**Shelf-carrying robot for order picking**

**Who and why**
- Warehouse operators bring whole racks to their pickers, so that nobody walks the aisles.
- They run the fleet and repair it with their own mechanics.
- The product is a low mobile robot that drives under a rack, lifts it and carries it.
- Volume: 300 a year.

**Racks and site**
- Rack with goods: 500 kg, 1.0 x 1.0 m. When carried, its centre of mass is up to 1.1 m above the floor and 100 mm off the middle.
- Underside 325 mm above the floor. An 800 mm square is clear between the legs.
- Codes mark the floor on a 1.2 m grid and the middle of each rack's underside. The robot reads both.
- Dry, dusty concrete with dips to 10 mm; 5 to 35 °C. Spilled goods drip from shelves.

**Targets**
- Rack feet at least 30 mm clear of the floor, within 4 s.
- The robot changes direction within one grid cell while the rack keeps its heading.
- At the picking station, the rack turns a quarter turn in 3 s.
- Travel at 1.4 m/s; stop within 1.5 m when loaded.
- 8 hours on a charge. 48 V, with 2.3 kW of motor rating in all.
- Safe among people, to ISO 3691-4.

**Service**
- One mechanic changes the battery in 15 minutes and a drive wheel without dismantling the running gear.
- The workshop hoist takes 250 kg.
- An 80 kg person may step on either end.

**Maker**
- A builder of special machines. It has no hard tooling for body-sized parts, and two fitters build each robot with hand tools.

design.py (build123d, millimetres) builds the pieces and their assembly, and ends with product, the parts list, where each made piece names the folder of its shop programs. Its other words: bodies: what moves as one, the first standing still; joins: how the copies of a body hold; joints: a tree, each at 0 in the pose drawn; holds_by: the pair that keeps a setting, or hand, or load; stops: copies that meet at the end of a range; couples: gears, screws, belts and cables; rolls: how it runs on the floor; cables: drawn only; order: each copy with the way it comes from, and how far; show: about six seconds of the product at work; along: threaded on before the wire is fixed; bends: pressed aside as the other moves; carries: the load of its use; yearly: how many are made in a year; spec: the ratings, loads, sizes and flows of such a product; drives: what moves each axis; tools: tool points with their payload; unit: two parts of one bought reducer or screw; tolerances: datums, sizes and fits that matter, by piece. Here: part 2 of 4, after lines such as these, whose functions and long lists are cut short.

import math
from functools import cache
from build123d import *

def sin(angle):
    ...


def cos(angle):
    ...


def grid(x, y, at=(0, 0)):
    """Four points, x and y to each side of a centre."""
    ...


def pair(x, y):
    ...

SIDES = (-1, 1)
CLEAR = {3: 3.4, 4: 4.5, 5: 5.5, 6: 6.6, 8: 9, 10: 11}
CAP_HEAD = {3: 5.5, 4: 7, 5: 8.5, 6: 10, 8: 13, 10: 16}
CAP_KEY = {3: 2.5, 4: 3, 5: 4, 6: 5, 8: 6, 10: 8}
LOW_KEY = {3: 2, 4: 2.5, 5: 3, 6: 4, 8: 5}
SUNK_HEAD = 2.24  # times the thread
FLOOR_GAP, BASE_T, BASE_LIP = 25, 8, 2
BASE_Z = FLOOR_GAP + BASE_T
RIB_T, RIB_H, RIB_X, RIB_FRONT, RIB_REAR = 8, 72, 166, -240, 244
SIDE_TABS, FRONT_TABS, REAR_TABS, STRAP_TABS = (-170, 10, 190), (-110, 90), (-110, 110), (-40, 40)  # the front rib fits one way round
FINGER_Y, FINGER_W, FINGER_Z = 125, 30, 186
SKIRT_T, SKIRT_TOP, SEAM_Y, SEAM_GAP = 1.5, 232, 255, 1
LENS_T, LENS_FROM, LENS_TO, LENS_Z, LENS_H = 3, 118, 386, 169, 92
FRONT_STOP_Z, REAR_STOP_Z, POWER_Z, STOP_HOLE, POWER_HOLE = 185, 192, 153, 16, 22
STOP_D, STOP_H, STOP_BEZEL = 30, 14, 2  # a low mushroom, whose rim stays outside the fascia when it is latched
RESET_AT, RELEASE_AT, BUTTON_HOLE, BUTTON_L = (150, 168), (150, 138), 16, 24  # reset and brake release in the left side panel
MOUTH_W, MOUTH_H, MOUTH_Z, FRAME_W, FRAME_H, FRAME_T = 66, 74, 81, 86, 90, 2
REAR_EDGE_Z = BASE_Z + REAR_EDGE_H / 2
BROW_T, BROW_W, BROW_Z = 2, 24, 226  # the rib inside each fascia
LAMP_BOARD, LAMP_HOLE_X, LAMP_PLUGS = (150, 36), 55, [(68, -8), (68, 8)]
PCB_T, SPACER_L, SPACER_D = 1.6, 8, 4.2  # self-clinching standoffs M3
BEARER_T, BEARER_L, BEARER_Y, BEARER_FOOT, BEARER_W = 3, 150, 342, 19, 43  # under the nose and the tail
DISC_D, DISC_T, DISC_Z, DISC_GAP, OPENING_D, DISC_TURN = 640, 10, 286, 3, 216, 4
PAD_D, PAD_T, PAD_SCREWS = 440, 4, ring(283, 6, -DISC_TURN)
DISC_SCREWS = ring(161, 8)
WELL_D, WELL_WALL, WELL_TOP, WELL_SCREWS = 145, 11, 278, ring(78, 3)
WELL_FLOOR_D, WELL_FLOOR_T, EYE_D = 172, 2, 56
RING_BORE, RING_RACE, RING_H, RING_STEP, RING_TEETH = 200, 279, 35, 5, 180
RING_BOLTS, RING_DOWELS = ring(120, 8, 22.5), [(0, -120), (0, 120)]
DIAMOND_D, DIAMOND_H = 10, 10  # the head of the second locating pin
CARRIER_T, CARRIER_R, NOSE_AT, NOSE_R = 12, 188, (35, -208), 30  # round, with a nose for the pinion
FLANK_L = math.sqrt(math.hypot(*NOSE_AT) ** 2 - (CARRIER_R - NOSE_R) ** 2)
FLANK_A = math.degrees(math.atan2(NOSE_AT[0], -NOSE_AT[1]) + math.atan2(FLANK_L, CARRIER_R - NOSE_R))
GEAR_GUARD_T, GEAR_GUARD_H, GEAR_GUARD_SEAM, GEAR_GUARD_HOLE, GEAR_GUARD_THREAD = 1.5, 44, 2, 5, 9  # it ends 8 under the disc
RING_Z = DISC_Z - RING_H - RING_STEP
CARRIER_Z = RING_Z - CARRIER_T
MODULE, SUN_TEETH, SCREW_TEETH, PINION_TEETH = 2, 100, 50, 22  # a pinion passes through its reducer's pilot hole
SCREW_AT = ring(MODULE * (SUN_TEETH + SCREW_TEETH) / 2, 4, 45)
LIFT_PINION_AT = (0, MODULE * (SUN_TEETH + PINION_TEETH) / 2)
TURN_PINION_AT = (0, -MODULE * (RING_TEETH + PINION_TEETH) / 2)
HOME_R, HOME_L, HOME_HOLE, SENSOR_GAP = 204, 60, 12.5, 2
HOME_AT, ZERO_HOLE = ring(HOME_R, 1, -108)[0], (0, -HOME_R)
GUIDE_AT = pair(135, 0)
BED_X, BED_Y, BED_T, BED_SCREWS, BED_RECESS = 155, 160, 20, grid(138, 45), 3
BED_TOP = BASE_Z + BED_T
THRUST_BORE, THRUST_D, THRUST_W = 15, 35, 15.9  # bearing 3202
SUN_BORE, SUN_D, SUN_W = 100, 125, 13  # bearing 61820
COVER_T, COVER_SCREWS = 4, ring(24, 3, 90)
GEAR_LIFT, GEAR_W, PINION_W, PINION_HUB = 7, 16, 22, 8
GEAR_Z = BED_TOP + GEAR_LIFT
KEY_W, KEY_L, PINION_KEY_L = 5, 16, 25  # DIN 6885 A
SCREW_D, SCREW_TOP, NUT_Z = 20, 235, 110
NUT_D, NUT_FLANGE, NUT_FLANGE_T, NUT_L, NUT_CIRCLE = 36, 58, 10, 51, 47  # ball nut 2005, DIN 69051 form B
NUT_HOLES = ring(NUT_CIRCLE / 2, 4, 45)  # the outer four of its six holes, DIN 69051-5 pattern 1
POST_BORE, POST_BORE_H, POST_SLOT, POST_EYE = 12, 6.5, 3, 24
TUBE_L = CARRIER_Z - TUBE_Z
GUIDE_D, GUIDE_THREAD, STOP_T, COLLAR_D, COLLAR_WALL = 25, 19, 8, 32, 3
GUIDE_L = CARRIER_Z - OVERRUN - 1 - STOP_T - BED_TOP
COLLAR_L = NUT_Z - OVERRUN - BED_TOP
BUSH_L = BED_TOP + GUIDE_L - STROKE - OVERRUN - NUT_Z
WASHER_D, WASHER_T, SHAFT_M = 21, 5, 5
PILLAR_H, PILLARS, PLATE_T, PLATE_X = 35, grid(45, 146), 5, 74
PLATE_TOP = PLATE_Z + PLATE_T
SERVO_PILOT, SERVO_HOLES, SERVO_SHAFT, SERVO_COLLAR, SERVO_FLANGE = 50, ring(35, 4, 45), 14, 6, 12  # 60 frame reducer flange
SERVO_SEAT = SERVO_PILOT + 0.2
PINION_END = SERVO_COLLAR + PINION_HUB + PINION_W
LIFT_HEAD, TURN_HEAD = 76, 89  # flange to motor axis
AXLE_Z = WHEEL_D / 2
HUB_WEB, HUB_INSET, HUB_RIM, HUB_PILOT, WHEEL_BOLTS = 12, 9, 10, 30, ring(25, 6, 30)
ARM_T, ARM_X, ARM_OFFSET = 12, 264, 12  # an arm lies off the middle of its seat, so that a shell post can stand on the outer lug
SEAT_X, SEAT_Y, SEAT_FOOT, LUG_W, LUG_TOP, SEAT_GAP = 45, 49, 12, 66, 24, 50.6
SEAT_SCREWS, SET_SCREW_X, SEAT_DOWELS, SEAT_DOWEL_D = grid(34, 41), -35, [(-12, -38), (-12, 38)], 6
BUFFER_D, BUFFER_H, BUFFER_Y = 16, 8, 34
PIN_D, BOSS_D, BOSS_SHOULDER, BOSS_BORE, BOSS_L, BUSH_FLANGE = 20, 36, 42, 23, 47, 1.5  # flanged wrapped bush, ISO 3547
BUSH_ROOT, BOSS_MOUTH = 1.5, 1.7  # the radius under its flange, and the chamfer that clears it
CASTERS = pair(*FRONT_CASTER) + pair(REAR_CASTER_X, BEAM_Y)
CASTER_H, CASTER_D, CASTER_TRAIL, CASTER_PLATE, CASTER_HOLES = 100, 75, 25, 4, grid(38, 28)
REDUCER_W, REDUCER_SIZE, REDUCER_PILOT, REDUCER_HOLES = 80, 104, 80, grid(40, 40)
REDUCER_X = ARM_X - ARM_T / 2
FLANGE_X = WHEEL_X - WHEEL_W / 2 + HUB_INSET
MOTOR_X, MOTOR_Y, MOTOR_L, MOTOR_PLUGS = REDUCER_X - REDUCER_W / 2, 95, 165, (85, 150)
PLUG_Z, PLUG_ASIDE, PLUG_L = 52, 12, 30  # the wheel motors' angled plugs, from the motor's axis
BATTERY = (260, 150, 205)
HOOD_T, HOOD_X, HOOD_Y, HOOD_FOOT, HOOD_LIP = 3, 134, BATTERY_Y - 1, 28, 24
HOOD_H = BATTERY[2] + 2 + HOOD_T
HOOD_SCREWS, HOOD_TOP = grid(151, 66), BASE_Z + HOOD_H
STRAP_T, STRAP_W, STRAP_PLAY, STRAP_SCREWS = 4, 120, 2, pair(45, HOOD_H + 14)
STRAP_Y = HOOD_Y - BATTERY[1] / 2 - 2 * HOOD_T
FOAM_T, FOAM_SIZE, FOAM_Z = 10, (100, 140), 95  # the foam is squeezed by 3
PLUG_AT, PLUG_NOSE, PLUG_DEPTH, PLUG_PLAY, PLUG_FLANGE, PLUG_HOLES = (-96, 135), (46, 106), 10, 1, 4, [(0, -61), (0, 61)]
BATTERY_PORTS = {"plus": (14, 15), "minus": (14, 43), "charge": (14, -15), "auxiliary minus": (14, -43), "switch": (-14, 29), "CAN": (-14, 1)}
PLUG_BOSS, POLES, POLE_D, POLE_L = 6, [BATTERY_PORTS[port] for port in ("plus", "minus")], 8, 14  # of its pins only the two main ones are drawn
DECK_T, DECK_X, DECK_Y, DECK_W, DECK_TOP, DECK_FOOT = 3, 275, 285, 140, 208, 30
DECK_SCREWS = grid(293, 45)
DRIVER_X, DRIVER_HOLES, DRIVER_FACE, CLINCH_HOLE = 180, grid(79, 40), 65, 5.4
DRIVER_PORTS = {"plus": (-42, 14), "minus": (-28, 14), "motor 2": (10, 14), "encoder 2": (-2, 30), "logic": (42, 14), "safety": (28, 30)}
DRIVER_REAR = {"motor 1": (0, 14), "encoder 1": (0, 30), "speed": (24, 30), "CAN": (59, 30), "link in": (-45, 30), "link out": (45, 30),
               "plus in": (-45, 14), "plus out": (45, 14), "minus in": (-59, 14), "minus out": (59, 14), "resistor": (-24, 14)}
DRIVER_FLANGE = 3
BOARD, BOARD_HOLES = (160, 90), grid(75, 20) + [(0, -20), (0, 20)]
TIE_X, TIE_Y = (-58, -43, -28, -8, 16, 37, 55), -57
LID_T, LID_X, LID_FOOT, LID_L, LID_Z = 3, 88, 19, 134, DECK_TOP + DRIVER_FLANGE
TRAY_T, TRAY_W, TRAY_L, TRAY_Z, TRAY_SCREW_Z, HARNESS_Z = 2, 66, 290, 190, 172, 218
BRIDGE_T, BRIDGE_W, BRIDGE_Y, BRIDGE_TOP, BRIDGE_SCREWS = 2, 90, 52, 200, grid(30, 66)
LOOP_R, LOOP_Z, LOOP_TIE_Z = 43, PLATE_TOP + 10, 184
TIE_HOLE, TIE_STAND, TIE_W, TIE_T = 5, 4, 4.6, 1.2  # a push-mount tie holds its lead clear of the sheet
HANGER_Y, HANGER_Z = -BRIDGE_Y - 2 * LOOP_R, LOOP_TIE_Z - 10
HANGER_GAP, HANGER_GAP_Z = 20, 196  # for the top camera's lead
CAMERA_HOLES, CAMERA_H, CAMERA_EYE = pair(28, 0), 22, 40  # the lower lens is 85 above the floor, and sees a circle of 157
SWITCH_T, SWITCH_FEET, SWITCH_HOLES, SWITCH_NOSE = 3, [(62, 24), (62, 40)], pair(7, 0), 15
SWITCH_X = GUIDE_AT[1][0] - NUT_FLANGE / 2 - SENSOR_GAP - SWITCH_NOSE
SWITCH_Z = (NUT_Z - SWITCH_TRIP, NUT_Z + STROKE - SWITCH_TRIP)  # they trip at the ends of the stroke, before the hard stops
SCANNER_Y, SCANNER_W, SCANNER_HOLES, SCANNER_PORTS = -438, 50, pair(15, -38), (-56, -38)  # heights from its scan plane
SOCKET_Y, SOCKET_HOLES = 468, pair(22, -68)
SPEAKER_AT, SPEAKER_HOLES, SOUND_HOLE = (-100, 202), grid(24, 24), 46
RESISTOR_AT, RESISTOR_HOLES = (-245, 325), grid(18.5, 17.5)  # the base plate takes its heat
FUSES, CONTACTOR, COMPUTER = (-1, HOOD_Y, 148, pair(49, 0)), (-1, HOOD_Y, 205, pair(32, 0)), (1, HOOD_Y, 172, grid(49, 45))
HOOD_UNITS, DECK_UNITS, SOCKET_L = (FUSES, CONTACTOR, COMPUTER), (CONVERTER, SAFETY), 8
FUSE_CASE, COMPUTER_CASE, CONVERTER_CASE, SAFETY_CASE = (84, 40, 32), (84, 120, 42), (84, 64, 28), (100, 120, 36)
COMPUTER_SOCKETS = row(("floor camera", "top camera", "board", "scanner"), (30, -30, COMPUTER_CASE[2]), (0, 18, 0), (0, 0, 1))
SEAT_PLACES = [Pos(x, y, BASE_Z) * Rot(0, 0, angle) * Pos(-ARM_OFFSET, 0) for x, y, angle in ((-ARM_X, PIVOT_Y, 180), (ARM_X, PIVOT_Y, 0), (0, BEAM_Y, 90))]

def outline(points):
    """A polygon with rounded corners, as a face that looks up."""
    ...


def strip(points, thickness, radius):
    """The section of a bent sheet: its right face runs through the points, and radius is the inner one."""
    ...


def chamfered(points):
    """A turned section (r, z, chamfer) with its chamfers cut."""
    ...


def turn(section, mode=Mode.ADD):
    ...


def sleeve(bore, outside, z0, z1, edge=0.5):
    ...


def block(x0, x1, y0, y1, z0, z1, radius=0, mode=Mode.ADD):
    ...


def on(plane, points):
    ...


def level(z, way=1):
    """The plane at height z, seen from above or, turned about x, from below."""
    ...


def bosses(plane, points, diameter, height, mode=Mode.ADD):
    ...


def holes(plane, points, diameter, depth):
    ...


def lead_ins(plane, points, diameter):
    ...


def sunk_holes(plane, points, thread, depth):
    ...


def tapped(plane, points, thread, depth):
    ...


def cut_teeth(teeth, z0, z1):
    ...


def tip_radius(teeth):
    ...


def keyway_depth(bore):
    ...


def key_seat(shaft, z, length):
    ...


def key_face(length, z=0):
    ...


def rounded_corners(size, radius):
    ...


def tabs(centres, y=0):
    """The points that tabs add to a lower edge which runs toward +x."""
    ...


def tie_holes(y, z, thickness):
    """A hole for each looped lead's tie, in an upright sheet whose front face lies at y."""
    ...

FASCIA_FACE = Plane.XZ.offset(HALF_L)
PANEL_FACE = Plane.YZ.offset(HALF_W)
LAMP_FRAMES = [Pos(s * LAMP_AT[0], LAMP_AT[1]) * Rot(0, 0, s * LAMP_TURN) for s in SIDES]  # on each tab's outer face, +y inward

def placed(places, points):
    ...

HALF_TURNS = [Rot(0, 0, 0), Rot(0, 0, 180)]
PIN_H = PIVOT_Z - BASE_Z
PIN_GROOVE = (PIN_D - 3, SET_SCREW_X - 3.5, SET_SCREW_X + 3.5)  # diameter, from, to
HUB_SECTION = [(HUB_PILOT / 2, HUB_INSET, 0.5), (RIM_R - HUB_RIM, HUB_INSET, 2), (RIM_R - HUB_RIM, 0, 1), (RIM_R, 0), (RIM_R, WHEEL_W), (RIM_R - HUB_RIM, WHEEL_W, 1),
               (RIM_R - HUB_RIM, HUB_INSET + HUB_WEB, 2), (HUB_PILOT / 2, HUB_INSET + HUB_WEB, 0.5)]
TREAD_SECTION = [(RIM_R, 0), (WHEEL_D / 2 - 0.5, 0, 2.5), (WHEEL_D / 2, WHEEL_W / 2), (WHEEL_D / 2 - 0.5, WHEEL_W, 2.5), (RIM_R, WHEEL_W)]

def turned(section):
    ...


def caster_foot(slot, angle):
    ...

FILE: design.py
def make_beam_foot():
    return caster_foot((0, 0), 0)


def make_wheel_hub():
    with BuildPart() as part:
        turn(HUB_SECTION)
        holes(level(HUB_INSET + HUB_WEB), WHEEL_BOLTS, CLEAR[8], HUB_WEB)
    return part.part


def make_wheel_tread():  # trued after moulding, to run within 0.1 of the hub's bore
    return turned(TREAD_SECTION)


# ======================================================================== Lift
HUB_TOP = PILLAR_H - 1  # its neck parts the greased gears from the camera's shaft, which is open to the floor
SUN_HUB_SECTION = [(44, -BED_T + 1, 3.5), (SUN_BORE / 2 + 0.04, -BED_T + 1, 1), (SUN_BORE / 2 + 0.04, 0), (53.5, 0), (53.5, GEAR_LIFT), (SUN_BORE / 2 + 0.006, GEAR_LIFT),
                   (SUN_BORE / 2 + 0.006, GEAR_LIFT + SUN_W + 1, 1), (48, GEAR_LIFT + SUN_W + 1), (48, HUB_TOP, 0.5), (44, HUB_TOP, 0.5)]
SUN_SECTION = [(SUN_D / 2 - 0.004, 0, 0.5), (tip_radius(SUN_TEETH), 0), (tip_radius(SUN_TEETH), GEAR_W), (59, GEAR_W, 0.5), (59, SUN_W), (SUN_D / 2 - 0.004, SUN_W)]
GEAR_NECK = 22  # the keyway runs through it; its chamfered end stands on the bearing's inner ring alone
SCREW_GEAR_SECTION = [(THRUST_BORE / 2, -GEAR_LIFT, 0.3), (GEAR_NECK / 2, -GEAR_LIFT, 0.3), (GEAR_NECK / 2, -2), (14, -2), (14, 0),
                      (tip_radius(SCREW_TEETH), 0), (tip_radius(SCREW_TEETH), GEAR_W), (THRUST_BORE / 2, GEAR_W, 0.3)]
PINION_SECTION = [(SERVO_SHAFT / 2, -PINION_HUB, 0.3), (15, -PINION_HUB, 0.5), (15, -1), (16, 0), (tip_radius(PINION_TEETH), 0), (tip_radius(PINION_TEETH), PINION_W), (SERVO_SHAFT / 2, PINION_W, 0.3)]
TUBE_SECTION = sleeve(NUT_D, NUT_FLANGE, 0, TUBE_L)
GUIDE_SECTION = [(0, -BED_T), (GUIDE_D / 2, -BED_T, 1), (GUIDE_D / 2, GUIDE_L, 1), (0, GUIDE_L)]
GUIDE_BUSH_SECTION = [(GUIDE_D / 2 + 0.03, 0, 1), (NUT_FLANGE / 2, 0, 0.5), (NUT_FLANGE / 2, NUT_FLANGE_T), (NUT_D / 2 - 0.02, NUT_FLANGE_T), (NUT_D / 2 - 0.02, BUSH_L, 0.5), (GUIDE_D / 2 + 0.03, BUSH_L, 0.5)]
GREASE_GROOVES = [(GUIDE_D + 2, z, z + 3) for z in (10, BUSH_L - 13)]
SCREW_FRAMES = [Pos(x, y) * Rot(0, 0, 225 + 90 * k) for k, (x, y) in enumerate(SCREW_AT)]  # a tooth points at the sun gear
POST_FRAMES = [Pos(*at) for at in SCREW_AT + GUIDE_AT]
GUIDE_SEAT = GUIDE_D + 0.02
BED_SEATS = [([(0, 0)], SUN_BORE), (SCREW_AT, THRUST_D), (GUIDE_AT, GUIDE_SEAT)]
POST_SLOTS = [frame * Rot(0, 0, 45 + 90 * k) * Pos(NUT_CIRCLE / 2, 0) * Rot(0, 0, 90) for frame in POST_FRAMES for k in range(4)]


def make_lift_bed():
    top = level(BED_T)
    with BuildPart() as part:
        block(-BED_X, BED_X, -BED_Y, BED_Y, 0, BED_T)
        holes(top, [(0, 0)], SUN_BORE, BED_T)
        holes(top, SCREW_AT, THRUST_D, THRUST_W)
        holes(top, SCREW_AT, 29, BED_T)
        holes(top, GUIDE_AT, GUIDE_SEAT, BED_T)
        holes(top, [LIFT_PINION_AT], 24, BED_T)
        for points, diameter in BED_SEATS:
            lead_ins(top, points, diameter)
        holes(top, BED_SCREWS, CLEAR[8], BED_T)
        holes(top, BED_SCREWS, CAP_HEAD[8] + 2, BED_RECESS)
        tapped(top, placed(SCREW_FRAMES, COVER_SCREWS), 4, 8)
        tapped(top, PILLARS, 6, 11)
    return part.part


def make_bearing_cover():
    with BuildPart() as part:
        with BuildSketch():
            Circle(30)
            Circle(15.5, mode=Mode.SUBTRACT)
        extrude(amount=COVER_T)
        sunk_holes(level(COVER_T), COVER_SCREWS, 4, COVER_T)
    return part.part


def make_sun_hub():
    return turned(SUN_HUB_SECTION)


def make_sun_gear():
    with BuildPart() as part:
        turn(SUN_SECTION)
        cut_teeth(SUN_TEETH, 0, GEAR_W)
    return part.part


def keyed_gear(section, teeth, bore):
    z0, z1 = min(p[1] for p in section), max(p[1] for p in section)
    with BuildPart() as part:
        turn(section)
        cut_teeth(teeth, z0, z1)
        block(0, keyway_depth(bore), -KEY_W / 2, KEY_W / 2, z0, z1, mode=Mode.SUBTRACT)
    return part.part


def make_screw_gear():
    return keyed_gear(SCREW_GEAR_SECTION, SCREW_TEETH, THRUST_BORE)


def make_pinion():
    return keyed_gear(PINION_SECTION, PINION_TEETH, SERVO_SHAFT)


def flat_ring(outside, thread, thickness):
    with BuildPart() as part:
        with BuildSketch():
            Circle(outside / 2)
            Circle(CLEAR[thread] / 2, mode=Mode.SUBTRACT)
        extrude(amount=thickness)
    return part.part


def make_shaft_cap():
    return flat_ring(WASHER_D, SHAFT_M, WASHER_T)


def make_lift_stop():  # meets the guide bush above the stroke
    return flat_ring(NUT_D - 2, 8, STOP_T)


def make_guide_collar():  # meets the guide bush below the stroke, and holds its post up until the carrier is on
    with BuildPart() as part:
        with BuildSketch():
            Circle(COLLAR_D / 2)
            Circle(COLLAR_D / 2 - COLLAR_WALL, mode=Mode.SUBTRACT)
        extrude(amount=COLLAR_L)
    return part.part


def make_lift_post():
    with BuildPart() as part:
        turn(TUBE_SECTION)
        tapped(level(TUBE_L), NUT_HOLES, 6, 15)
        tapped(level(0, -1), NUT_HOLES, 6, 15)
    return part.part


def make_guide_rod():
    with BuildPart() as part:
        turn(GUIDE_SECTION)
        tapped(level(GUIDE_L), [(0, 0)], 8, GUIDE_THREAD)
        tapped(level(-BED_T, -1), [(0, 0)], 8, GUIDE_THREAD)
    return part.part


def make_guide_bush():
    with BuildPart() as part:
        turn(GUIDE_BUSH_SECTION)
        for diameter, z0, z1 in GREASE_GROOVES:
            holes(level(z1), [(0, 0)], diameter, z1 - z0)
        holes(level(NUT_FLANGE_T), NUT_HOLES, CLEAR[6], NUT_FLANGE_T)
    return part.part


def make_drive_plate():
    top = level(PLATE_T)
    with BuildPart() as part:
        block(-PLATE_X, PLATE_X, -BED_Y, BED_Y + 2, 0, PLATE_T, 12)
        holes(top, [(0, 0)], CAMERA_EYE, PLATE_T)
        holes(top, CAMERA_HOLES, CLEAR[4], PLATE_T)
        holes(top, [LIFT_PINION_AT], SERVO_SEAT, PLATE_T)
        holes(top, placed([Pos(*LIFT_PINION_AT)], SERVO_HOLES), 5, PLATE_T)
        holes(top, PILLARS, CLEAR[6], PLATE_T)
        holes(top, BRIDGE_SCREWS + SWITCH_FEET, 4, PLATE_T)
    return part.part


def carrier_plan(out=0):
    """The carrier's outline, grown by out."""
    with BuildSketch() as sketch:
        with BuildLine():
            nose = Line((0, NOSE_AT[1] - NOSE_R - out), (NOSE_AT[0], NOSE_AT[1] - NOSE_R - out))
            corner = JernArc(nose @ 1, nose % 1, NOSE_R + out, FLANK_A)
            flank = PolarLine(corner @ 1, FLANK_L, FLANK_A)
            rim = JernArc(flank @ 1, flank % 1, CARRIER_R + out, 180 - FLANK_A)
            Line(rim @ 1, nose @ 0)
        make_face()
        mirror(about=Plane.YZ)
    return sketch.sketch


def rim_face(angle, aside=0):
    """A plane on the carrier's edge at half its thickness, which looks that many degrees from -y toward +x."""
    normal, along = Vector(sin(angle), -cos(angle)), Vector(cos(angle), sin(angle))
    return Plane(normal * CARRIER_R + along * aside + Vector(0, 0, CARRIER_T / 2), along, normal)


RIM_SCREWS = [face for s in SIDES for face in (rim_face(s * FLANK_A, -s * FLANK_L / 2), rim_face(s * 174))]


def make_gear_guard():  # with the carrier as its floor and the disc as its lid, it shuts in the ring's teeth and their pinion
    with BuildPart() as part:
        extrude(carrier_plan(GEAR_GUARD_T), GEAR_GUARD_H)
        extrude(carrier_plan(), GEAR_GUARD_H, mode=Mode.SUBTRACT)
        block(-GEAR_GUARD_SEAM / 2, GEAR_GUARD_SEAM / 2, 0, 2 * CARRIER_R, 0, GEAR_GUARD_H, mode=Mode.SUBTRACT)
        for face in RIM_SCREWS:
            holes(face.offset(GEAR_GUARD_T + 1), [(0, 0)], GEAR_GUARD_HOLE, GEAR_GUARD_T + 2)
    return part.part


def make_lift_carrier():  # faced on both sides from 15 mm plate, flat and parallel within 0.05, as the seats of the slewing ring and the posts
    top = level(CARRIER_T)
    with BuildPart() as part:
        extrude(carrier_plan(), CARRIER_T)
        for face in RIM_SCREWS:
            tapped(face, [(0, 0)], 4, GEAR_GUARD_THREAD)
        holes(top, [(0, 0)], WELL_D, CARRIER_T)
        holes(top, SCREW_AT + GUIDE_AT, POST_EYE, CARRIER_T)
        holes(top, [TURN_PINION_AT], SERVO_SEAT, CARRIER_T)
        holes(top, placed([Pos(*TURN_PINION_AT)], SERVO_HOLES), CLEAR[5], CARRIER_T)
        for width, depth in ((CLEAR[6], CARRIER_T), (POST_BORE, POST_BORE_H)):
            with BuildSketch(top):
                with Locations(*POST_SLOTS):
                    SlotCenterToCenter(POST_SLOT, width)
            extrude(amount=-depth, mode=Mode.SUBTRACT)
        holes(top, RING_BOLTS + RING_DOWELS, 8, CARRIER_T)
        holes(top, [HOME_AT], HOME_HOLE, CARRIER_T)
        holes(top, WELL_SCREWS, CLEAR[4], CARRIER_T)
    return part.part


# ======================================================================== Turntable
WELL_H, WELL_FLOOR_Z = WELL_TOP - RING_Z, CARRIER_Z - WELL_FLOOR_T
WELL_SECTION = [(WELL_D / 2, 0, 0.5), (WELL_D / 2 + WELL_WALL, 0, 0.5), (WELL_D / 2 + WELL_WALL, WELL_H - 8), (RING_BORE / 2 - 0.5, WELL_H - 8), (RING_BORE / 2 - 0.5, WELL_H, 0.5), (WELL_D / 2, WELL_H, 1)]
WELL_GROOVES = [(WELL_D + 2, z, z + 3) for z in range(3, WELL_H - 3, 8)]  # they break the ring light's glare


def make_camera_well():
    with BuildPart() as part:
        turn(WELL_SECTION)
        for diameter, z0, z1 in WELL_GROOVES:
            holes(level(z1), [(0, 0)], diameter, z1 - z0)
        tapped(level(0, -1), WELL_SCREWS, 4, 10)
    return part.part


def make_well_floor():  # shuts the well round the camera; under the carrier, its tongue is bent down as the hanger of the service loops
    end = HANGER_Z - WELL_FLOOR_Z
    with BuildPart() as part:
        with BuildSketch():
            Circle(WELL_FLOOR_D / 2)
            Circle(EYE_D / 2, mode=Mode.SUBTRACT)
        extrude(amount=WELL_FLOOR_T)
        extrude(Plane.YZ * strip([(-EYE_D, WELL_FLOOR_T), (HANGER_Y, WELL_FLOOR_T), (HANGER_Y, end)], WELL_FLOOR_T, WELL_FLOOR_T), BRIDGE_W / 2, both=True)
        gap = outline(rounded_corners((HANGER_GAP, 2 * (HANGER_GAP_Z - HANGER_Z)), 5))
        extrude(Plane.XZ.offset(-HANGER_Y) * Pos(0, end) * gap, -WELL_FLOOR_T, mode=Mode.SUBTRACT)
        tie_holes(HANGER_Y, LOOP_TIE_Z - WELL_FLOOR_Z, WELL_FLOOR_T)
        holes(level(WELL_FLOOR_T), WELL_SCREWS, CLEAR[4], WELL_FLOOR_T)
    return part.part


def make_turntable_disc():
    top = level(DISC_T)
    with BuildPart() as part:
        with BuildSketch():
            Circle(DISC_D / 2)
            Circle(OPENING_D / 2, mode=Mode.SUBTRACT)
        extrude(amount=DISC_T)
        sunk_holes(top, DISC_SCREWS, 8, DISC_T)
        holes(top, PAD_SCREWS, 4, DISC_T)
        holes(top, [ZERO_HOLE], 6, DISC_T)  # for the screw whose head the home switch finds
    return part.part


def make_turntable_pad():
    with BuildPart() as part:
        with BuildSketch():
            Circle(DISC_D / 2)
            Circle(PAD_D / 2, mode=Mode.SUBTRACT)
        extrude(amount=PAD_T)
        holes(level(PAD_T), PAD_SCREWS, 6, PAD_T)
    return part.part


# ======================================================================== Trays and brackets
def hat(half, height, foot, thickness):
    """The section of a bridge with two feet: half is measured outside its legs."""
    inner = half - thickness
    return strip([(-half - foot, 0), (-inner, 0), (-inner, height - thickness), (inner, height - thickness), (inner, 0), (half + foot, 0)], thickness, thickness)


def unit_wall(unit, half):
    """The plane under a unit, with its y up, on the outer face of a wall that stands half from the robot's middle."""
    side, y, z, _ = unit
    return Plane((side * half, y, z), (0, side, 0), (side, 0, 0))


def stud_holes(units, half, y, thickness):
    for unit in units:
        holes(Plane(Pos(0, -y, -BASE_Z) * unit_wall(unit, half).location), unit[3], 4, thickness)


HOOD_FACE = Plane.XZ.offset(HOOD_Y - STRAP_Y)  # the front of the lip that the strap is screwed to


def make_battery_hood():
    front, roof = STRAP_Y - HOOD_Y, HOOD_H - HOOD_T
    with BuildPart() as part:
        extrude(Plane.XZ * hat(HOOD_X, HOOD_H, HOOD_FOOT, HOOD_T), BATTERY[1] / 2, both=True)
        extrude(Plane.YZ * strip([(front, HOOD_H + HOOD_LIP), (front, roof), (front + 10, roof)], HOOD_T, HOOD_T), STRAP_W / 2, both=True)
        holes(level(HOOD_T), HOOD_SCREWS, CLEAR[6], HOOD_T)
        holes(HOOD_FACE, STRAP_SCREWS, CLINCH_HOLE, HOOD_T)
        stud_holes(HOOD_UNITS, HOOD_X, HOOD_Y, HOOD_T)
    return part.part


def make_battery_strap():  # its toes stand in slots of the base plate
    half, top = STRAP_W / 2, HOOD_H + HOOD_LIP
    with BuildPart() as part:
        extrude(outline([(-half, 0), *tabs(STRAP_TABS), (half, 0), (half, top, 5), (-half, top, 5)]), STRAP_T)
        holes(level(STRAP_T), STRAP_SCREWS, CLEAR[4], STRAP_T)
    return part.part


FOAM_OUTLINE = rounded_corners(FOAM_SIZE, 10)


def make_battery_pad():
    with BuildPart() as part:
        extrude(outline(FOAM_OUTLINE), FOAM_T)
    return part.part

def make_electronics_deck():
    height = DECK_TOP - BASE_Z
    with BuildPart() as part:
        extrude(Plane.XZ * hat(DECK_X, height, DECK_FOOT, DECK_T), DECK_W / 2, both=True)
        extrude(Plane.YZ * strip([(DECK_W / 2 + 10, height - 28), (DECK_W / 2 + 10, height), (DECK_W / 2, height)], DECK_T, DECK_T), 215, both=True)
        holes(level(DECK_T), DECK_SCREWS, CLEAR[6], DECK_T)
        holes(level(height), placed([Pos(s * DRIVER_X, 0) for s in SIDES], DRIVER_HOLES), CLINCH_HOLE, DECK_T)
        holes(level(height), BOARD_HOLES, SPACER_D, DECK_T)
        stud_holes(DECK_UNITS, DECK_X, DECK_Y, DECK_T)
        for x in TIE_X:  # the board's leads are tied down here
            block(x - 2, x + 2, TIE_Y - 4, TIE_Y + 4, height - DECK_T, height, 1, Mode.SUBTRACT)
    return part.part


def make_board_lid():  # roofs the control board; the drivers' inner screws hold it
    with BuildPart() as part:
        extrude(Plane.XZ * hat(LID_X, HOOD_TOP - LID_Z, LID_FOOT, LID_T), LID_L / 2, both=True)
        holes(level(LID_T), LID_SCREWS, CLEAR[4], LID_T)
    return part.part


LID_SCREWS = grid(DRIVER_X - DRIVER_HOLES[-1][0], DRIVER_HOLES[-1][1])


def make_cable_tray():
    with BuildPart() as part:
        extrude(Plane.XZ * strip([(TRAY_T, -28), (TRAY_T, -TRAY_T), (TRAY_W, -TRAY_T), (TRAY_W, 18)], TRAY_T, TRAY_T), TRAY_L / 2, both=True)
        holes(Plane.YZ.offset(TRAY_T), pair(FINGER_Y, TRAY_SCREW_Z - TRAY_Z), CLEAR[5], TRAY_T)
        for y in (-90, 0, 90):  # for cable ties
            for x in (12, TRAY_W - 12):
                block(x - 1.5, x + 1.5, y - 4, y + 4, -TRAY_T, 0, 1, Mode.SUBTRACT)
    return part.part


def make_camera_bridge():
    height = BRIDGE_TOP - PLATE_TOP
    with BuildPart() as part:
        extrude(Plane.YZ * hat(BRIDGE_Y, height, 22, BRIDGE_T), BRIDGE_W / 2, both=True)
        holes(level(BRIDGE_T), BRIDGE_SCREWS, CLEAR[4], BRIDGE_T)
        holes(level(height), [(y, x) for x, y in CAMERA_HOLES], CLEAR[4], BRIDGE_T)
        tie_holes(-BRIDGE_Y, LOOP_TIE_Z - PLATE_TOP, BRIDGE_T)
    return part.part


SWITCH_FACE = Plane.XZ.offset(-9)


def make_switch_bracket():
    top = SWITCH_Z[1] + 9 - PLATE_TOP
    with BuildPart() as part:
        extrude(Plane.YZ.offset(50) * strip([(9, 14), (9, 0), (48, 0)], SWITCH_T, SWITCH_T), PLATE_X - 50)
        extrude(SWITCH_FACE * outline([(50, 14), (PLATE_X, 14), (PLATE_X, 10), (102, 10, 3), (102, top, 3), (PLATE_X - 2, top, 3), (50, 40)]), -SWITCH_T)
        holes(level(SWITCH_T), SWITCH_FEET, CLEAR[4], SWITCH_T)
        holes(SWITCH_FACE, placed([Pos(SWITCH_X, z - PLATE_TOP) for z in SWITCH_Z], SWITCH_HOLES), 3, SWITCH_T)
    return part.part


def circuit_board(size, points):
    with BuildPart() as part:
        with BuildSketch():
            RectangleRounded(*size, 3)
        extrude(amount=PCB_T)
        holes(level(PCB_T), points, 3.2, PCB_T)
    return part.part


def make_control_board():
    return circuit_board(BOARD, BOARD_HOLES)


def make_lamp_board():
    return circuit_board(LAMP_BOARD, pair(LAMP_HOLE_X, 0))


# ======================================================================== Bought parts
def hex_socket(key, top, depth):
    with BuildSketch(level(top)) as socket:
        RegularPolygon(key / 2, 6, major_radius=False)
    extrude(socket.sketch, -depth, mode=Mode.SUBTRACT)


@cache
def make_screw(standard, d, length):
    tip = [(0, -length), (d / 2, -length, min(0.12 * d, 0.6))]
    with BuildPart() as part:
        if standard == "ISO4762":
            turn(tip + [(d / 2, 0), (CAP_HEAD[d] / 2, 0), (CAP_HEAD[d] / 2, d, d / 10), (0, d)])
            hex_socket(CAP_KEY[d], d, 0.55 * d)
        elif standard == "ISO7380":
            radius, high = min(0.95 * d, 5.25), 0.55 * d
            revolve(Plane.XZ * outline(chamfered(tip + [(d / 2, 0), (radius, 0)])[:-1] + [(radius, 0), (radius, high, 0.85 * high), (0, high)]), Axis.Z)
            hex_socket(LOW_KEY[d], high, 0.6 * high)
        elif standard == "ISO10642":
            turn(tip + [(d / 2, (1 - SUNK_HEAD) * d / 2), (SUNK_HEAD * d / 2, 0), (0, 0)])
            hex_socket(LOW_KEY[d], 0, 0.44 * d)
        else:
            turn(tip + [(d / 2, 0), (0, 0)])
            hex_socket(d / 2, 0, 0.7 * d)
    return part.part


def make_dowel(d, length):
    return turned([(0, 0), (d / 2, 0, d / 10), (d / 2, length, d / 10), (0, length)])


def make_pivot_bush():
    bore, outside = PIN_D / 2 + 0.02, BOSS_BORE / 2 + 0.02
    with BuildPart() as part:
        revolve(Plane.XZ * outline([(bore, -19.7), (bore + 0.3, -20), (outside - 0.5, -20), (outside, -19.5), (outside, 0, BUSH_ROOT), (15, 0), (15, BUSH_FLANGE),
                                    (bore, BUSH_FLANGE, BUSH_ROOT + BUSH_FLANGE)]), Axis.Z)
    return part.part


def make_diamond_pin():  # relieved along the line to the round dowel
    with BuildPart() as part:
        turn([(0, 1), (4.01, 1, 0.5), (4.01, CARRIER_T), (DIAMOND_D / 2, CARRIER_T), (DIAMOND_D / 2, CARRIER_T + DIAMOND_H, 1), (0, CARRIER_T + DIAMOND_H)])
        for s in SIDES:
            extrude(Pos(0, 0, CARRIER_T) * outline([(-6, s * 0.5), (0, s * 4), (6, s * 0.5), (6, s * 6), (-6, s * 6)]), DIAMOND_H, mode=Mode.SUBTRACT)
    return part.part


def make_key(length):
    with BuildPart() as part:
        extrude(Plane.YZ * key_face(length), KEY_W)
    return part.part


def hex_spacer(flats, height, thread, stud, depth):
    with BuildPart() as part:
        with BuildSketch():
            RegularPolygon(flats / 2, 6, major_radius=False)
        extrude(amount=height)
        bosses(level(0, -1), [(0, 0)], thread, stud)
        holes(level(height), [(0, 0)], thread, depth)
    return part.part


def panel_nut(thread, flats):
    with BuildPart() as part:
        with BuildSketch():
            RegularPolygon(flats / 2, 6, major_radius=False)
            Circle(thread / 2, mode=Mode.SUBTRACT)
        extrude(amount=4)
    return part.part


def make_stud():
    return turned([(0, 0), (2, 0), (2, 12, 0.5), (0, 12)])


def make_lock_nut():
    with BuildPart() as part:
        with BuildSketch():
            RegularPolygon(3.5, 6, major_radius=False)
        extrude(amount=3.2)
        turn([(0, 3.2), (3.3, 3.2), (3.3, 5, 0.5), (0, 5)])
        holes(level(5), [(0, 0)], 4, 5)
    return part.part


def make_clinch_nut():
    return turned([(2, -0.9), (CLINCH_HOLE / 2, -0.9), (CLINCH_HOLE / 2, 0), (3.95, 0), (3.95, 2), (2, 2)])


def make_standoff():
    return turned([(1.5, 0), (SPACER_D / 2, 0), (SPACER_D / 2, SPACER_L), (1.5, SPACER_L)])


def make_buffer():
    return turned([(0, -8), (2.5, -8), (2.5, 0), (BUFFER_D / 2, 0), (BUFFER_D / 2, BUFFER_H), (0, BUFFER_H)])


def lead_tie(d):
    """A push-mount cable tie, closed on a lead of that diameter along y. Its split stem snaps through a sheet that lies under z = 0."""
    stem, barb, tip = TIE_HOLE / 2 - 0.2, -BRIDGE_T - 0.3, -BRIDGE_T - 5
    band, lead = Plane.XZ.offset(-TIE_W / 2), [(0, TIE_STAND + d / 2)]
    with BuildPart() as part:
        turn([(0, tip), (stem - 1, tip), (stem + 0.6, barb), (stem, barb), (stem, 0), (TIE_HOLE, 0), (TIE_HOLE, TIE_T), (0, TIE_T)])
        block(-2, 2, -TIE_W / 2, TIE_W / 2, 0, TIE_STAND + 1)
        bosses(band, lead, d + 2 * TIE_T, TIE_W)
        bosses(band, lead, d, TIE_W, Mode.SUBTRACT)
        block(-0.8, 0.8, -TIE_HOLE, TIE_HOLE, tip, 0, mode=Mode.SUBTRACT)
    return part.part


def bearing_rings(bore, outside, width):
    """The inner ring, and the outer ring with its balls and seals."""
    inner, race = bore / 2 + (outside - bore) * 0.16, (outside - bore) * 0.05
    track = lambda r: [(r, width * 0.25), (r - race, width * 0.5), (r, width * 0.75)]
    return (turned([(bore / 2, 0, 0.3), (inner, 0), *track(inner), (inner, width), (bore / 2, width, 0.3)]),
            turned([(outside / 2, 0, 0.3), (outside / 2, width, 0.3), (outside / 2 - 3.2 * race, width), (outside / 2 - 3.2 * race, width - 0.5), (inner + 0.04, width - 0.5),
                    *track(inner + 0.04)[::-1], (inner + 0.04, 0.5), (outside / 2 - 3.2 * race, 0.5), (outside / 2 - 3.2 * race, 0)]))


def make_ball_screw():
    foot = BED_TOP - THRUST_W + 0.5
    with BuildPart() as part:
        turn([(0, foot), (THRUST_BORE / 2, foot, 0.5), (THRUST_BORE / 2, GEAR_Z + GEAR_W), (SCREW_D / 2, GEAR_Z + GEAR_W), (SCREW_D / 2, SCREW_TOP, 1), (0, SCREW_TOP)])
        key_seat(THRUST_BORE, SCREW_KEY_Z, KEY_L)
        holes(level(foot, -1), [(0, 0)], SHAFT_M, 13)
        hex_socket(8, SCREW_TOP, 8)  # holds it while its cap is screwed on
    return part.part


SCREW_KEY_Z, PINION_KEY_Z = GEAR_Z + 6, (SERVO_COLLAR + PINION_END) / 2


def make_ball_nut():
    with BuildPart() as part:
        turn([(SCREW_D / 2 + 0.02, 0), (NUT_FLANGE / 2, 0, 0.5), (NUT_FLANGE / 2, NUT_FLANGE_T), (NUT_D / 2 - 0.02, NUT_FLANGE_T), (NUT_D / 2 - 0.02, NUT_L, 0.5), (SCREW_D / 2 + 0.02, NUT_L)])
        block(-NUT_FLANGE, NUT_FLANGE, -22, 22, 0, NUT_L, mode=Mode.INTERSECT)
        holes(level(NUT_FLANGE_T), NUT_HOLES + pair(NUT_CIRCLE / 2, 0), CLEAR[6], NUT_FLANGE_T)
    return part.part


def race(radius):
    return [(radius, 13), (radius - 7, 20), (radius, 27)]


def make_slewing_inner():
    with BuildPart() as part:
        turn([(RING_BORE / 2, 0, 1), (RING_RACE / 2, 0), *race(RING_RACE / 2), (RING_RACE / 2, RING_H), (RING_BORE / 2, RING_H, 1)])
        holes(level(RING_H), RING_BOLTS, CLEAR[8], RING_H)
        holes(level(RING_H), RING_BOLTS, 14, 10)
        for at, diameter, depth in zip(RING_DOWELS, (8, DIAMOND_D), (15, DIAMOND_H + 0.3)):
            holes(level(depth), [at], diameter + 0.05, depth)
    return part.part


def make_slewing_outer():
    bore, top, teeth_top = RING_RACE / 2 + 0.05, RING_STEP + RING_H, RING_STEP + 20
    with BuildPart() as part:
        turn([(bore, RING_STEP), (tip_radius(RING_TEETH) + 1, RING_STEP), (tip_radius(RING_TEETH) + 1, teeth_top), (175, teeth_top), (175, top, 1), (bore, top), *race(bore)[::-1]])
        cut_teeth(RING_TEETH, 0, top)
        holes(level(top), DISC_SCREWS, 8, 20)
    return part.part


def servo_motor(frame, length, plugs, angled=False):
    """The case along +z from its flange: stator, brake and encoder cap, with two sockets on +x, or two angled plugs that point past its tail."""
    half = frame / 2
    with BuildPart() as part:
        block(-half, half, -half, half, 0, 10, 5)
        with BuildSketch(level(10)):
            Rectangle(frame, frame)
            with Locations(*grid(half, half)):
                Circle(frame / 5, mode=Mode.SUBTRACT)
        extrude(amount=length - 70)
        block(-half + 1, half - 1, -half + 1, half - 1, length - 60, length - 28, frame / 6)
        turn([(0, length - 28), (half - 2, length - 28), (half - 2, length, 4), (0, length)])
        for z, diameter, s in zip(plugs, (20, 15), SIDES):
            if angled:
                bosses(Plane.YZ.offset(half - 10), [(s * PLUG_ASIDE, z)], diameter - 3, PLUG_Z - half + 10)
                bosses(level(z - diameter / 2), [(PLUG_Z, s * PLUG_ASIDE)], diameter, PLUG_L + diameter / 2)
            else:
                bosses(Plane.YZ.offset(half - 5), [(0, z)], diameter, 17)
        turn([(0, 0), *rotor_section(frame, length, 0.04, 0.5), (0, length - 29.5)], Mode.SUBTRACT)
    return part.part


def rotor_section(frame, length, play=0.0, gap=0.0):
    shaft, core = frame / 8 + play, frame * 0.27 + gap
    return [(shaft, 0), (shaft, 16 - play), (core, 16 - play), (core, length - 68 + play), (shaft, length - 68 + play), (shaft, length - 30 + gap)]


def servo_rotor(frame, length, reach):
    return turned([(0, -reach), (frame / 8, -reach), *rotor_section(frame, length)[1:], (0, length - 30)])


def make_wheel_reducer():
    """The output is along +z from the mounting face, and the motor lies toward +x."""
    half = REDUCER_SIZE / 2
    with BuildPart() as part:
        block(-half, half, -half, half, -REDUCER_W, 0, 10)
        bosses(level(0), [(0, 0)], REDUCER_PILOT, 10)
        bosses(Plane.YZ.offset(half), [(0, -REDUCER_W / 2)], 74, MOTOR_Y - half - 14)
        block(MOTOR_Y - 14, MOTOR_Y, -40, 40, -REDUCER_W, 0)
        turn([(0, -70.5), *wheel_output_section(0.04), (34.04, 10), (0, 10)], Mode.SUBTRACT)
        holes(Plane.YZ.offset(MOTOR_Y), [(0, -REDUCER_W / 2)], 20.1, MOTOR_Y - 30)
        holes(level(0), REDUCER_HOLES, 10, 20)
    return part.part


def wheel_output_section(play=0.0):
    return [(20 + play, -70 - play), (20 + play, -56 - play), (40 + play, -56 - play), (40 + play, -20 + play), (34 + play, -20 + play)]


def make_wheel_output():
    face = FLANGE_X - REDUCER_X
    with BuildPart() as part:
        turn([(0, -70), *wheel_output_section(), (34, face, 0.5), (HUB_PILOT / 2 - 0.02, face), (HUB_PILOT / 2 - 0.02, face + 8, 0.5), (0, face + 8)])
        holes(level(face), WHEEL_BOLTS, 8, 17)
    return part.part


def angle_reducer(head, bore):
    """A 60 frame right-angle planetary reducer: the output is along +z from its flange, which has holes of that bore, and the motor lies toward +x."""
    with BuildPart() as part:
        block(-31, 31, -31, 31, -SERVO_FLANGE, 0, 5)
        bosses(level(0), [(0, 0)], SERVO_PILOT, 3)
        bosses(level(-SERVO_FLANGE, -1), [(0, 0)], 60, head - 31 - SERVO_FLANGE)
        block(-31, 31, -31, 31, -head - 31, -head + 31, 4)
        bosses(Plane.YZ.offset(31), [(0, -head)], 56, 19)
        block(50, 60, -30, 30, -head - 30, -head + 30)
        turn([(0, -head - 12.04), *servo_output_section(head, 0.04), (8.54, 3), (0, 3)], Mode.SUBTRACT)
        holes(Plane.YZ.offset(60), [(0, -head)], 15.1, 52)
        holes(level(0), SERVO_HOLES, bore, SERVO_FLANGE)
        holes(level(-SERVO_FLANGE), SERVO_HOLES, 16, head + 31)  # fluted for the driver
    return part.part


def servo_output_section(head, play=0.0):
    return [(12 + play, -head - 12 - play), (12 + play, -36 - play), (22 + play, -36 - play), (22 + play, -16 + play), (8.5 + play, -16 + play)]


def servo_output(head):
    end = PINION_END - 0.5
    with BuildPart() as part:
        turn([(0, -head - 12), *servo_output_section(head), (8.5, SERVO_COLLAR), (SERVO_SHAFT / 2, SERVO_COLLAR), (SERVO_SHAFT / 2, end, 0.5), (0, end)])
        key_seat(SERVO_SHAFT, PINION_KEY_Z, PINION_KEY_L)
        holes(level(end), [(0, 0)], SHAFT_M, 13)  # DIN 332 centre hole
    return part.part


def make_caster_plate():
    with BuildPart() as part:
        block(-46, 46, -36, 36, CASTER_H - CASTER_PLATE, CASTER_H, 8)
        turn([(0, 85), (31, 85, 2), (31, CASTER_H - CASTER_PLATE), (0, CASTER_H - CASTER_PLATE)])
        turn([(0, 85), (10.05, 85), (10.05, 89.95), (20.05, 89.95), (20.05, 95.05), (0, 95.05)], Mode.SUBTRACT)
        holes(level(CASTER_H), CASTER_HOLES, CLEAR[8], CASTER_PLATE)
    return part.part


def make_caster_fork():
    axle = (CASTER_TRAIL, CASTER_D / 2)
    with BuildPart() as part:
        turn([(0, 79), (30, 79), (30, 84.95), (10, 84.95), (10, 90), (20, 90), (20, 95), (0, 95)])
        block(-28, 28, -20, 28, 79, 83)
        for x in (-28, 24.3):
            extrude(Plane.YZ.offset(x) * outline([(-20, 80), (axle[0] - 10, axle[1] - 14, 10), (axle[0] + 15, axle[1] - 14, 10), (28, 80)]), 3.7)
        bosses(Plane.YZ.offset(-28), [axle], 10, 56)
        bosses(Plane.YZ.offset(-31), [axle], 16, 3)
        bosses(Plane.YZ.offset(28), [axle], 16, 3)
    return part.part


def make_caster_wheels():
    radius = CASTER_D / 2
    return turned([(5.03, -24), (radius, -24, 3), (radius, -2, 3), (12, -2), (12, 2), (radius, 2, 3), (radius, 24, 3), (5.03, 24)])


def make_battery():
    x, y, z = BATTERY
    with BuildPart() as part:
        block(-x / 2, x / 2, -y / 2, y / 2, 0, z, 6)
        chamfer(part.edges().group_by(Axis.Z)[-1], 3)
        extrude(Plane.XZ.offset(-y / 2) * Pos(*PLUG_AT) * outline(rounded_corners([size + PLUG_PLAY for size in PLUG_NOSE], 5)), PLUG_DEPTH + 0.5, mode=Mode.SUBTRACT)
        bosses(Plane.XZ.offset(-y / 2), [(PLUG_AT[0] - u, PLUG_AT[1] + v) for u, v in POLES], POLE_D, PLUG_DEPTH + POLE_L + 1, Mode.SUBTRACT)
        extrude(Plane.XZ.offset(y / 2) * Pos(0, z - 22) * outline(rounded_corners((100, 24), 8)), -18, mode=Mode.SUBTRACT)  # the grip that it is drawn out by
    return part.part


def make_battery_connector():
    with BuildPart() as part:
        extrude(outline(rounded_corners(PLUG_NOSE, 5)), -RIB_T - PLUG_DEPTH)
        chamfer(part.edges().group_by(Axis.Z)[0], 3)
        extrude(outline(rounded_corners((PLUG_NOSE[0] + 10, 2 * PLUG_HOLES[1][1] + 12), 5)), PLUG_FLANGE)
        bosses(level(PLUG_FLANGE), list(BATTERY_PORTS.values()), 18, PLUG_BOSS)
        holes(level(PLUG_FLANGE), PLUG_HOLES, CLEAR[4], PLUG_FLANGE)
        holes(level(PLUG_FLANGE + PLUG_BOSS), POLES, POLE_D, PLUG_BOSS + PLUG_FLANGE + RIB_T + PLUG_DEPTH)
    return part.part


def make_battery_pin():
    tip, tail = -RIB_T - PLUG_DEPTH - POLE_L, PLUG_FLANGE + PLUG_BOSS
    return turned([(0, tip), (POLE_D / 2, tip, 1.5), (POLE_D / 2, tail), (0, tail)])


def make_servo_driver():
    with BuildPart() as part:
        block(-85, 85, -55, 55, 0, DRIVER_FLANGE, 3)
        block(-72, 72, -55, 55, DRIVER_FLANGE, 40)
        with Locations(*[(x, 0, 43) for x in range(-66, 67, 12)]):
            Box(2, 110, 6)
        bosses(Plane.XZ.offset(55), list(DRIVER_PORTS.values()), 13, DRIVER_FACE - 55)
        bosses(Plane.XZ.offset(-DRIVER_FACE), list(DRIVER_REAR.values()), 13, DRIVER_FACE - 55)
        holes(level(DRIVER_FLANGE), DRIVER_HOLES, CLEAR[4], DRIVER_FLANGE)
    return part.part


def wall_unit(unit, case, sockets):
    """A cased unit on a 3 mm flange."""
    (width, height, depth), points = case, unit[3]
    x, y = max(points[-1][0] + 6, width / 2), max(points[-1][1] + 6, height / 2)
    with BuildPart() as part:
        block(-x, x, -y, y, 0, 3, 3)
        block(-width / 2, width / 2, -height / 2, height / 2, 3, depth, 3)
        for foot, way in sockets.values():
            bosses(Plane(foot, z_dir=way), [(0, 0)], 12, SOCKET_L)
        holes(level(3), points, CLEAR[4], 3)
    return part.part


def make_computer():
    with BuildPart() as part:
        add(wall_unit(COMPUTER, COMPUTER_CASE, COMPUTER_SOCKETS))
        with Locations(*[(x, 0, 44) for x in range(-36, 19, 9)]):
            Box(2, 110, 4)
        bosses(Plane.XZ.offset(-95), [(-35, 22), (0, 22)], 9, 35)  # two aerials
    return part.part


def make_contactor():
    with BuildPart() as part:
        block(-38, 38, -12, 12, 0, 3, 6)
        turn([(0, 0), (23, 0), (23, 48, 2), (0, 48)])
        for side, y, z in ((-1, 0, 36), (1, 0, 36), (-1, 0, 18)):
            bosses(Plane((side * 18, y, z), z_dir=(side, 0, 0)), [(0, 0)], 12, 8)
        block(-14, 14, 18, 34, 28, 44, 2)  # the precharge resistor, across its main terminals
        holes(level(3), CONTACTOR[3], CLEAR[4], 3)
    return part.part


def make_brake_resistor():
    with BuildPart() as part:
        block(-24, 24, -33, 33, 0, 3, 2)
        block(-13, 13, -33, 33, 3, 21)
        with Locations(*[(x, 0, 22.5) for x in range(-10, 11, 5)]):
            Box(2, 66, 3)
        bosses(Plane.XZ.offset(-41), [(0, 12)], 12, 8)
        holes(level(3), RESISTOR_HOLES, CLEAR[4], 3)
    return part.part


def make_camera():
    with BuildPart() as part:
        block(-36, 36, -21, 21, 0, CAMERA_H, 4)
        turn([(0, 22), (19, 22), (19, 26), (8, 26), (8, 29), (10, 29), (10, 30), (7, 30), (7, 27), (0, 27)])
        bosses(Plane.YZ.offset(36), [(0, 12)], 12, 6)
        for face in CAMERA_FACES:
            holes(face, CAMERA_HOLES, 4, 9)
    return part.part


CAMERA_FACES = (level(0, -1), level(CAMERA_H))


def make_ring_light():
    return turned([(8, 26), (19, 26), (19, 29, 1), (8, 29)])


SCANNER_REAR = Plane((0, SCANNER_W / 2, 0), (-1, 0, 0), (0, 1, 0))


def make_scanner():  # its scan plane is z = 0
    half = SCANNER_W / 2
    with BuildPart() as part:
        block(-half, half, -half, half, -66, -14, 5)
        turn([(0, -14), (24, -14), (22, 12), (24, 12), (24, 18, 2), (0, 18)])
        bosses(Plane.YZ.offset(half), [(12, z) for z in SCANNER_PORTS], 12, SOCKET_L)
        holes(SCANNER_REAR, SCANNER_HOLES, 4, 9)
    return part.part


def make_charge_socket():
    z = MOUTH_Z - BASE_Z
    with BuildPart() as part:
        block(-40, 40, -56, 0, 0, z + 44, 3)
        block(-32, 32, -78, -56, 0, 6)
        with BuildSketch(Plane.XZ):
            with Locations((0, z)):
                Rectangle(MOUTH_W, MOUTH_H)
        with BuildSketch(Plane.XZ.offset(42)):
            with Locations((0, z)):
                Rectangle(22, 50)
        loft(mode=Mode.SUBTRACT)
        holes(Plane.XZ.offset(56), [(0, z + s * 13) for s in SIDES], 8, 14)
        bosses(Plane((-40, -40, z + 30), z_dir=(-1, 0, 0)), [(0, 0)], 16, 8)
        holes(level(6), SOCKET_HOLES, CLEAR[6], 6)
    return part.part


def make_charge_pin():
    return turned([(0, 0), (4, 0), (4, 30, 1.5), (0, 30)])


def make_speaker():
    with BuildPart() as part:
        block(-29, 29, -29, 29, 0, 3, 5)
        turn([(0, 3), (26, 3), (16, 14), (16, 26, 1), (0, 26)])
        turn([(0, 0), (24, 0), (8, 9), (0, 9)], Mode.SUBTRACT)
        holes(level(3), SPEAKER_HOLES, CLEAR[4], 3)
    return part.part


def make_limit_switch():
    with BuildPart() as part:
        block(-14, SWITCH_NOSE, -8, 8, 0, 16, 1)
        holes(level(16), SWITCH_HOLES, CLEAR[3], 16)
    return part.part


def make_home_switch():
    return turned([(0, -HOME_L), (6, -HOME_L, 0.5), (6, 0, 0.5), (0, 0)])


def make_stop_switch():
    return turned([(0, -38), (7.4, -38), (7.4, -16), (STOP_HOLE / 2, -16), (STOP_HOLE / 2, 0), (11, 0), (11, STOP_BEZEL), (0, STOP_BEZEL)])


def make_stop_button():  # it latches 3 in
    with BuildPart() as part:
        revolve(Plane.XZ * outline([(0, STOP_BEZEL), (8, STOP_BEZEL), (8, STOP_BEZEL + 3), (STOP_D / 2, STOP_BEZEL + 3, 1), (STOP_D / 2, STOP_H - 1, 3), (0, STOP_H)]), Axis.Z)
    return part.part


def make_push_button():
    return turned([(0, -BUTTON_L), (7.4, -BUTTON_L), (7.4, -12), (BUTTON_HOLE / 2, -12), (BUTTON_HOLE / 2, 0), (9, 0), (9, 1.5, 0.5), (6.5, 1.5), (6.5, 0.5), (6, 0.5), (6, 1.5), (0, 1.5)])


def make_power_button():
    return turned([(0, -32), (10, -32), (10, -14), (POWER_HOLE / 2, -14), (POWER_HOLE / 2, 0), (12.5, 0), (12.5, 2, 1), (9, 2), (9, 1), (8.5, 1), (8.5, 2), (0, 2)])


# ======================================================================== Places
FLIP = Rot(180, 0, 0)
ALONG_X = Plane.YZ.location  # x lies along the robot's y, y is up
ACROSS = Plane.XZ.location
AXLES = [Plane((0, 0, AXLE_Z), (0, 1, 0), (s, 0, 0)).location for s in SIDES]  # z points out along each wheel's axle
PIVOTS = [seat * Pos(0, 0, PIN_H) * ALONG_X for seat in SEAT_PLACES]
CASTER_PLACES = [Pos(*at) for at in CASTERS]
WHEEL_MOTORS = [Plane((s * MOTOR_X, MOTOR_Y, AXLE_Z), (0, 0, 1), (0, 1, 0)).location for s in SIDES]
LIFT_DRIVE = Plane((*LIFT_PINION_AT, PLATE_TOP), (0, 1, 0), (0, 0, -1)).location
TURN_DRIVE = Pos(*TURN_PINION_AT, CARRIER_Z)
LIFT_MOTOR = Plane((0, LIFT_PINION_AT[1] + 60, PLATE_TOP + LIFT_HEAD), (-1, 0, 0), (0, 1, 0)).location
TURN_MOTOR = Plane((60, TURN_PINION_AT[1], CARRIER_Z - TURN_HEAD), (0, 0, 1), (1, 0, 0)).location
SHAFTS = [LIFT_DRIVE * Rot(0, 0, 180 / PINION_TEETH), TURN_DRIVE]  # a tooth space faces each wheel
TABLE = Rot(0, 0, DISC_TURN)
HOOD = Pos(0, HOOD_Y, BASE_Z)
STRAP = HOOD * HOOD_FACE.location
BATTERY_PLUG = Plane((PLUG_AT[0], RIB_FRONT + RIB_T / 2, BASE_Z + PLUG_AT[1]), (-1, 0, 0), (0, 1, 0)).location
FUSE_PLACE, CONTACTOR_PLACE, COMPUTER_PLACE = (unit_wall(unit, HOOD_X).location for unit in HOOD_UNITS)
CONVERTER_PLACE, SAFETY_PLACE = (unit_wall(unit, DECK_X).location for unit in DECK_UNITS)
RIM_PLACES = [Pos(0, 0, CARRIER_Z) * face.location for face in RIM_SCREWS]
DRIVERS = [Pos(s * DRIVER_X, DECK_Y, DECK_TOP) for s in SIDES]
TRAYS = [half * Pos(RIB_X + RIB_T / 2, 0, TRAY_Z) for half in HALF_TURNS]
CAMERAS = [Pos(0, 0, BRIDGE_TOP) * Rot(0, 0, -90), Pos(0, 0, PLATE_TOP + CAMERA_H) * Rot(0, 180, 0)]
TIE_FACES = [Plane.XZ.offset(-y).location for y in (HANGER_Y, -BRIDGE_Y)]
SWITCHES = [SWITCH_FACE.location * Pos(SWITCH_X, z) for z in SWITCH_Z]
LAMP_TABS = [half * frame * Pos(0, BROW_T, LENS_Z) * ACROSS * FLIP * Rot(0, 0, flip) for half in HALF_TURNS for frame, flip in zip(LAMP_FRAMES, (0, 180))]  # z points inward
LAMP_TOP = SPACER_L - BROW_T + PCB_T
LAMP_BOARDS = [tab * Pos(0, 0, LAMP_TOP) * FLIP for tab in LAMP_TABS]
STOP_PLACES = [half * FASCIA_FACE.location * Pos(0, z) for half, z in zip(HALF_TURNS, (FRONT_STOP_Z, REAR_STOP_Z))]
RESET_PLACE, RELEASE_PLACE = on(PANEL_FACE, [RESET_AT, RELEASE_AT])
REAR_EDGES = [HALF_TURNS[1] * Pos(0, 0, REAR_EDGE_Z) * Rot(0, flip, 0) for flip in (0, 180)]
BEARERS = [half * Pos(0, BEARER_Y, HOOD_TOP) for half in HALF_TURNS[::-1]]
LID = Pos(0, DECK_Y, LID_Z)
POWER_PLACE = HALF_TURNS[1] * FASCIA_FACE.location * Pos(0, POWER_Z)
HOME_TOP = DISC_Z - 6 - SENSOR_GAP  # under the head of the zero screw
BEHIND_PANEL = Pos(0, 0, -SKIRT_T) * FLIP


def spots(frames, points, z, down=False):
    """Places for screws at points of each frame, with their heads up at height z, or down."""
    return [frame * Pos(x, y, z) * (FLIP if down else Pos()) for frame in frames for x, y in points]


HERE, MIDDLE = [Pos()], [(0, 0)]
UNIT_STUDS = [place for units, half, wall_t in ((HOOD_UNITS, HOOD_X, HOOD_T), (DECK_UNITS, DECK_X, DECK_T)) for unit in units
              for place in spots([unit_wall(unit, half).location], unit[3], -wall_t)]  # flush inside, so that no tip meets the battery

SCREWS = {  # name: standard, thread, length, places; all are set with medium thread lock, but for the shell screws, which have a nylon patch
    "Seat screw": ("ISO4762", 8, 20, spots(SEAT_PLACES, SEAT_SCREWS, SEAT_FOOT)),
    "Pin set screw": ("ISO4026", 6, 16, spots(SEAT_PLACES, [(SET_SCREW_X, 0)], PIN_H + PIN_GROOVE[0] / 2 + 16)),
    "Reducer screw": ("ISO4762", 10, 30, spots(AXLES, REDUCER_HOLES, REDUCER_X + ARM_T)),
    "Wheel screw": ("ISO4762", 8, 25, spots(AXLES, WHEEL_BOLTS, FLANGE_X + HUB_WEB)),
    "Caster screw": ("ISO4762", 8, 14, spots(CASTER_PLACES, CASTER_HOLES, CASTER_H - CASTER_PLATE, True)),
    "Bed screw": ("ISO4762", 8, 25, spots(HERE, BED_SCREWS, BED_TOP - BED_RECESS)),
    "Cover screw": ("ISO10642", 4, 10, spots(SCREW_FRAMES, COVER_SCREWS, BED_TOP + COVER_T)),
    "Shaft screw": ("ISO7380", SHAFT_M, 16, spots(SCREW_FRAMES, MIDDLE, BED_TOP - THRUST_W - WASHER_T, True) + spots(SHAFTS, MIDDLE, PINION_END + WASHER_T)),
    "Nut screw": ("ISO4762", 6, 20, spots(POST_FRAMES, NUT_HOLES, NUT_Z, True)),
    "Guide screw": ("ISO10642", 8, 25, spots(HERE, GUIDE_AT, FLOOR_GAP, True)),
    "Stop screw": ("ISO4762", 8, 25, spots(HERE, GUIDE_AT, BED_TOP + GUIDE_L + STOP_T)),
    "Plate screw": ("ISO4762", 6, 16, spots(HERE, PILLARS, PLATE_TOP)),
    "Lift motor screw": ("ISO4762", 5, 20, spots([LIFT_DRIVE], SERVO_HOLES, -SERVO_FLANGE, True)),
    "Turn motor screw": ("ISO7380", 5, 20, spots([TURN_DRIVE], SERVO_HOLES, CARRIER_T)),
    "Carrier screw": ("ISO4762", 6, 16, spots(POST_FRAMES, NUT_HOLES, RING_Z - POST_BORE_H)),
    "Ring screw": ("ISO4762", 8, 35, spots(HERE, RING_BOLTS, RING_Z + RING_H - 10)),
    "Well screw": ("ISO7380", 4, 20, spots(HERE, WELL_SCREWS, WELL_FLOOR_Z, True)),
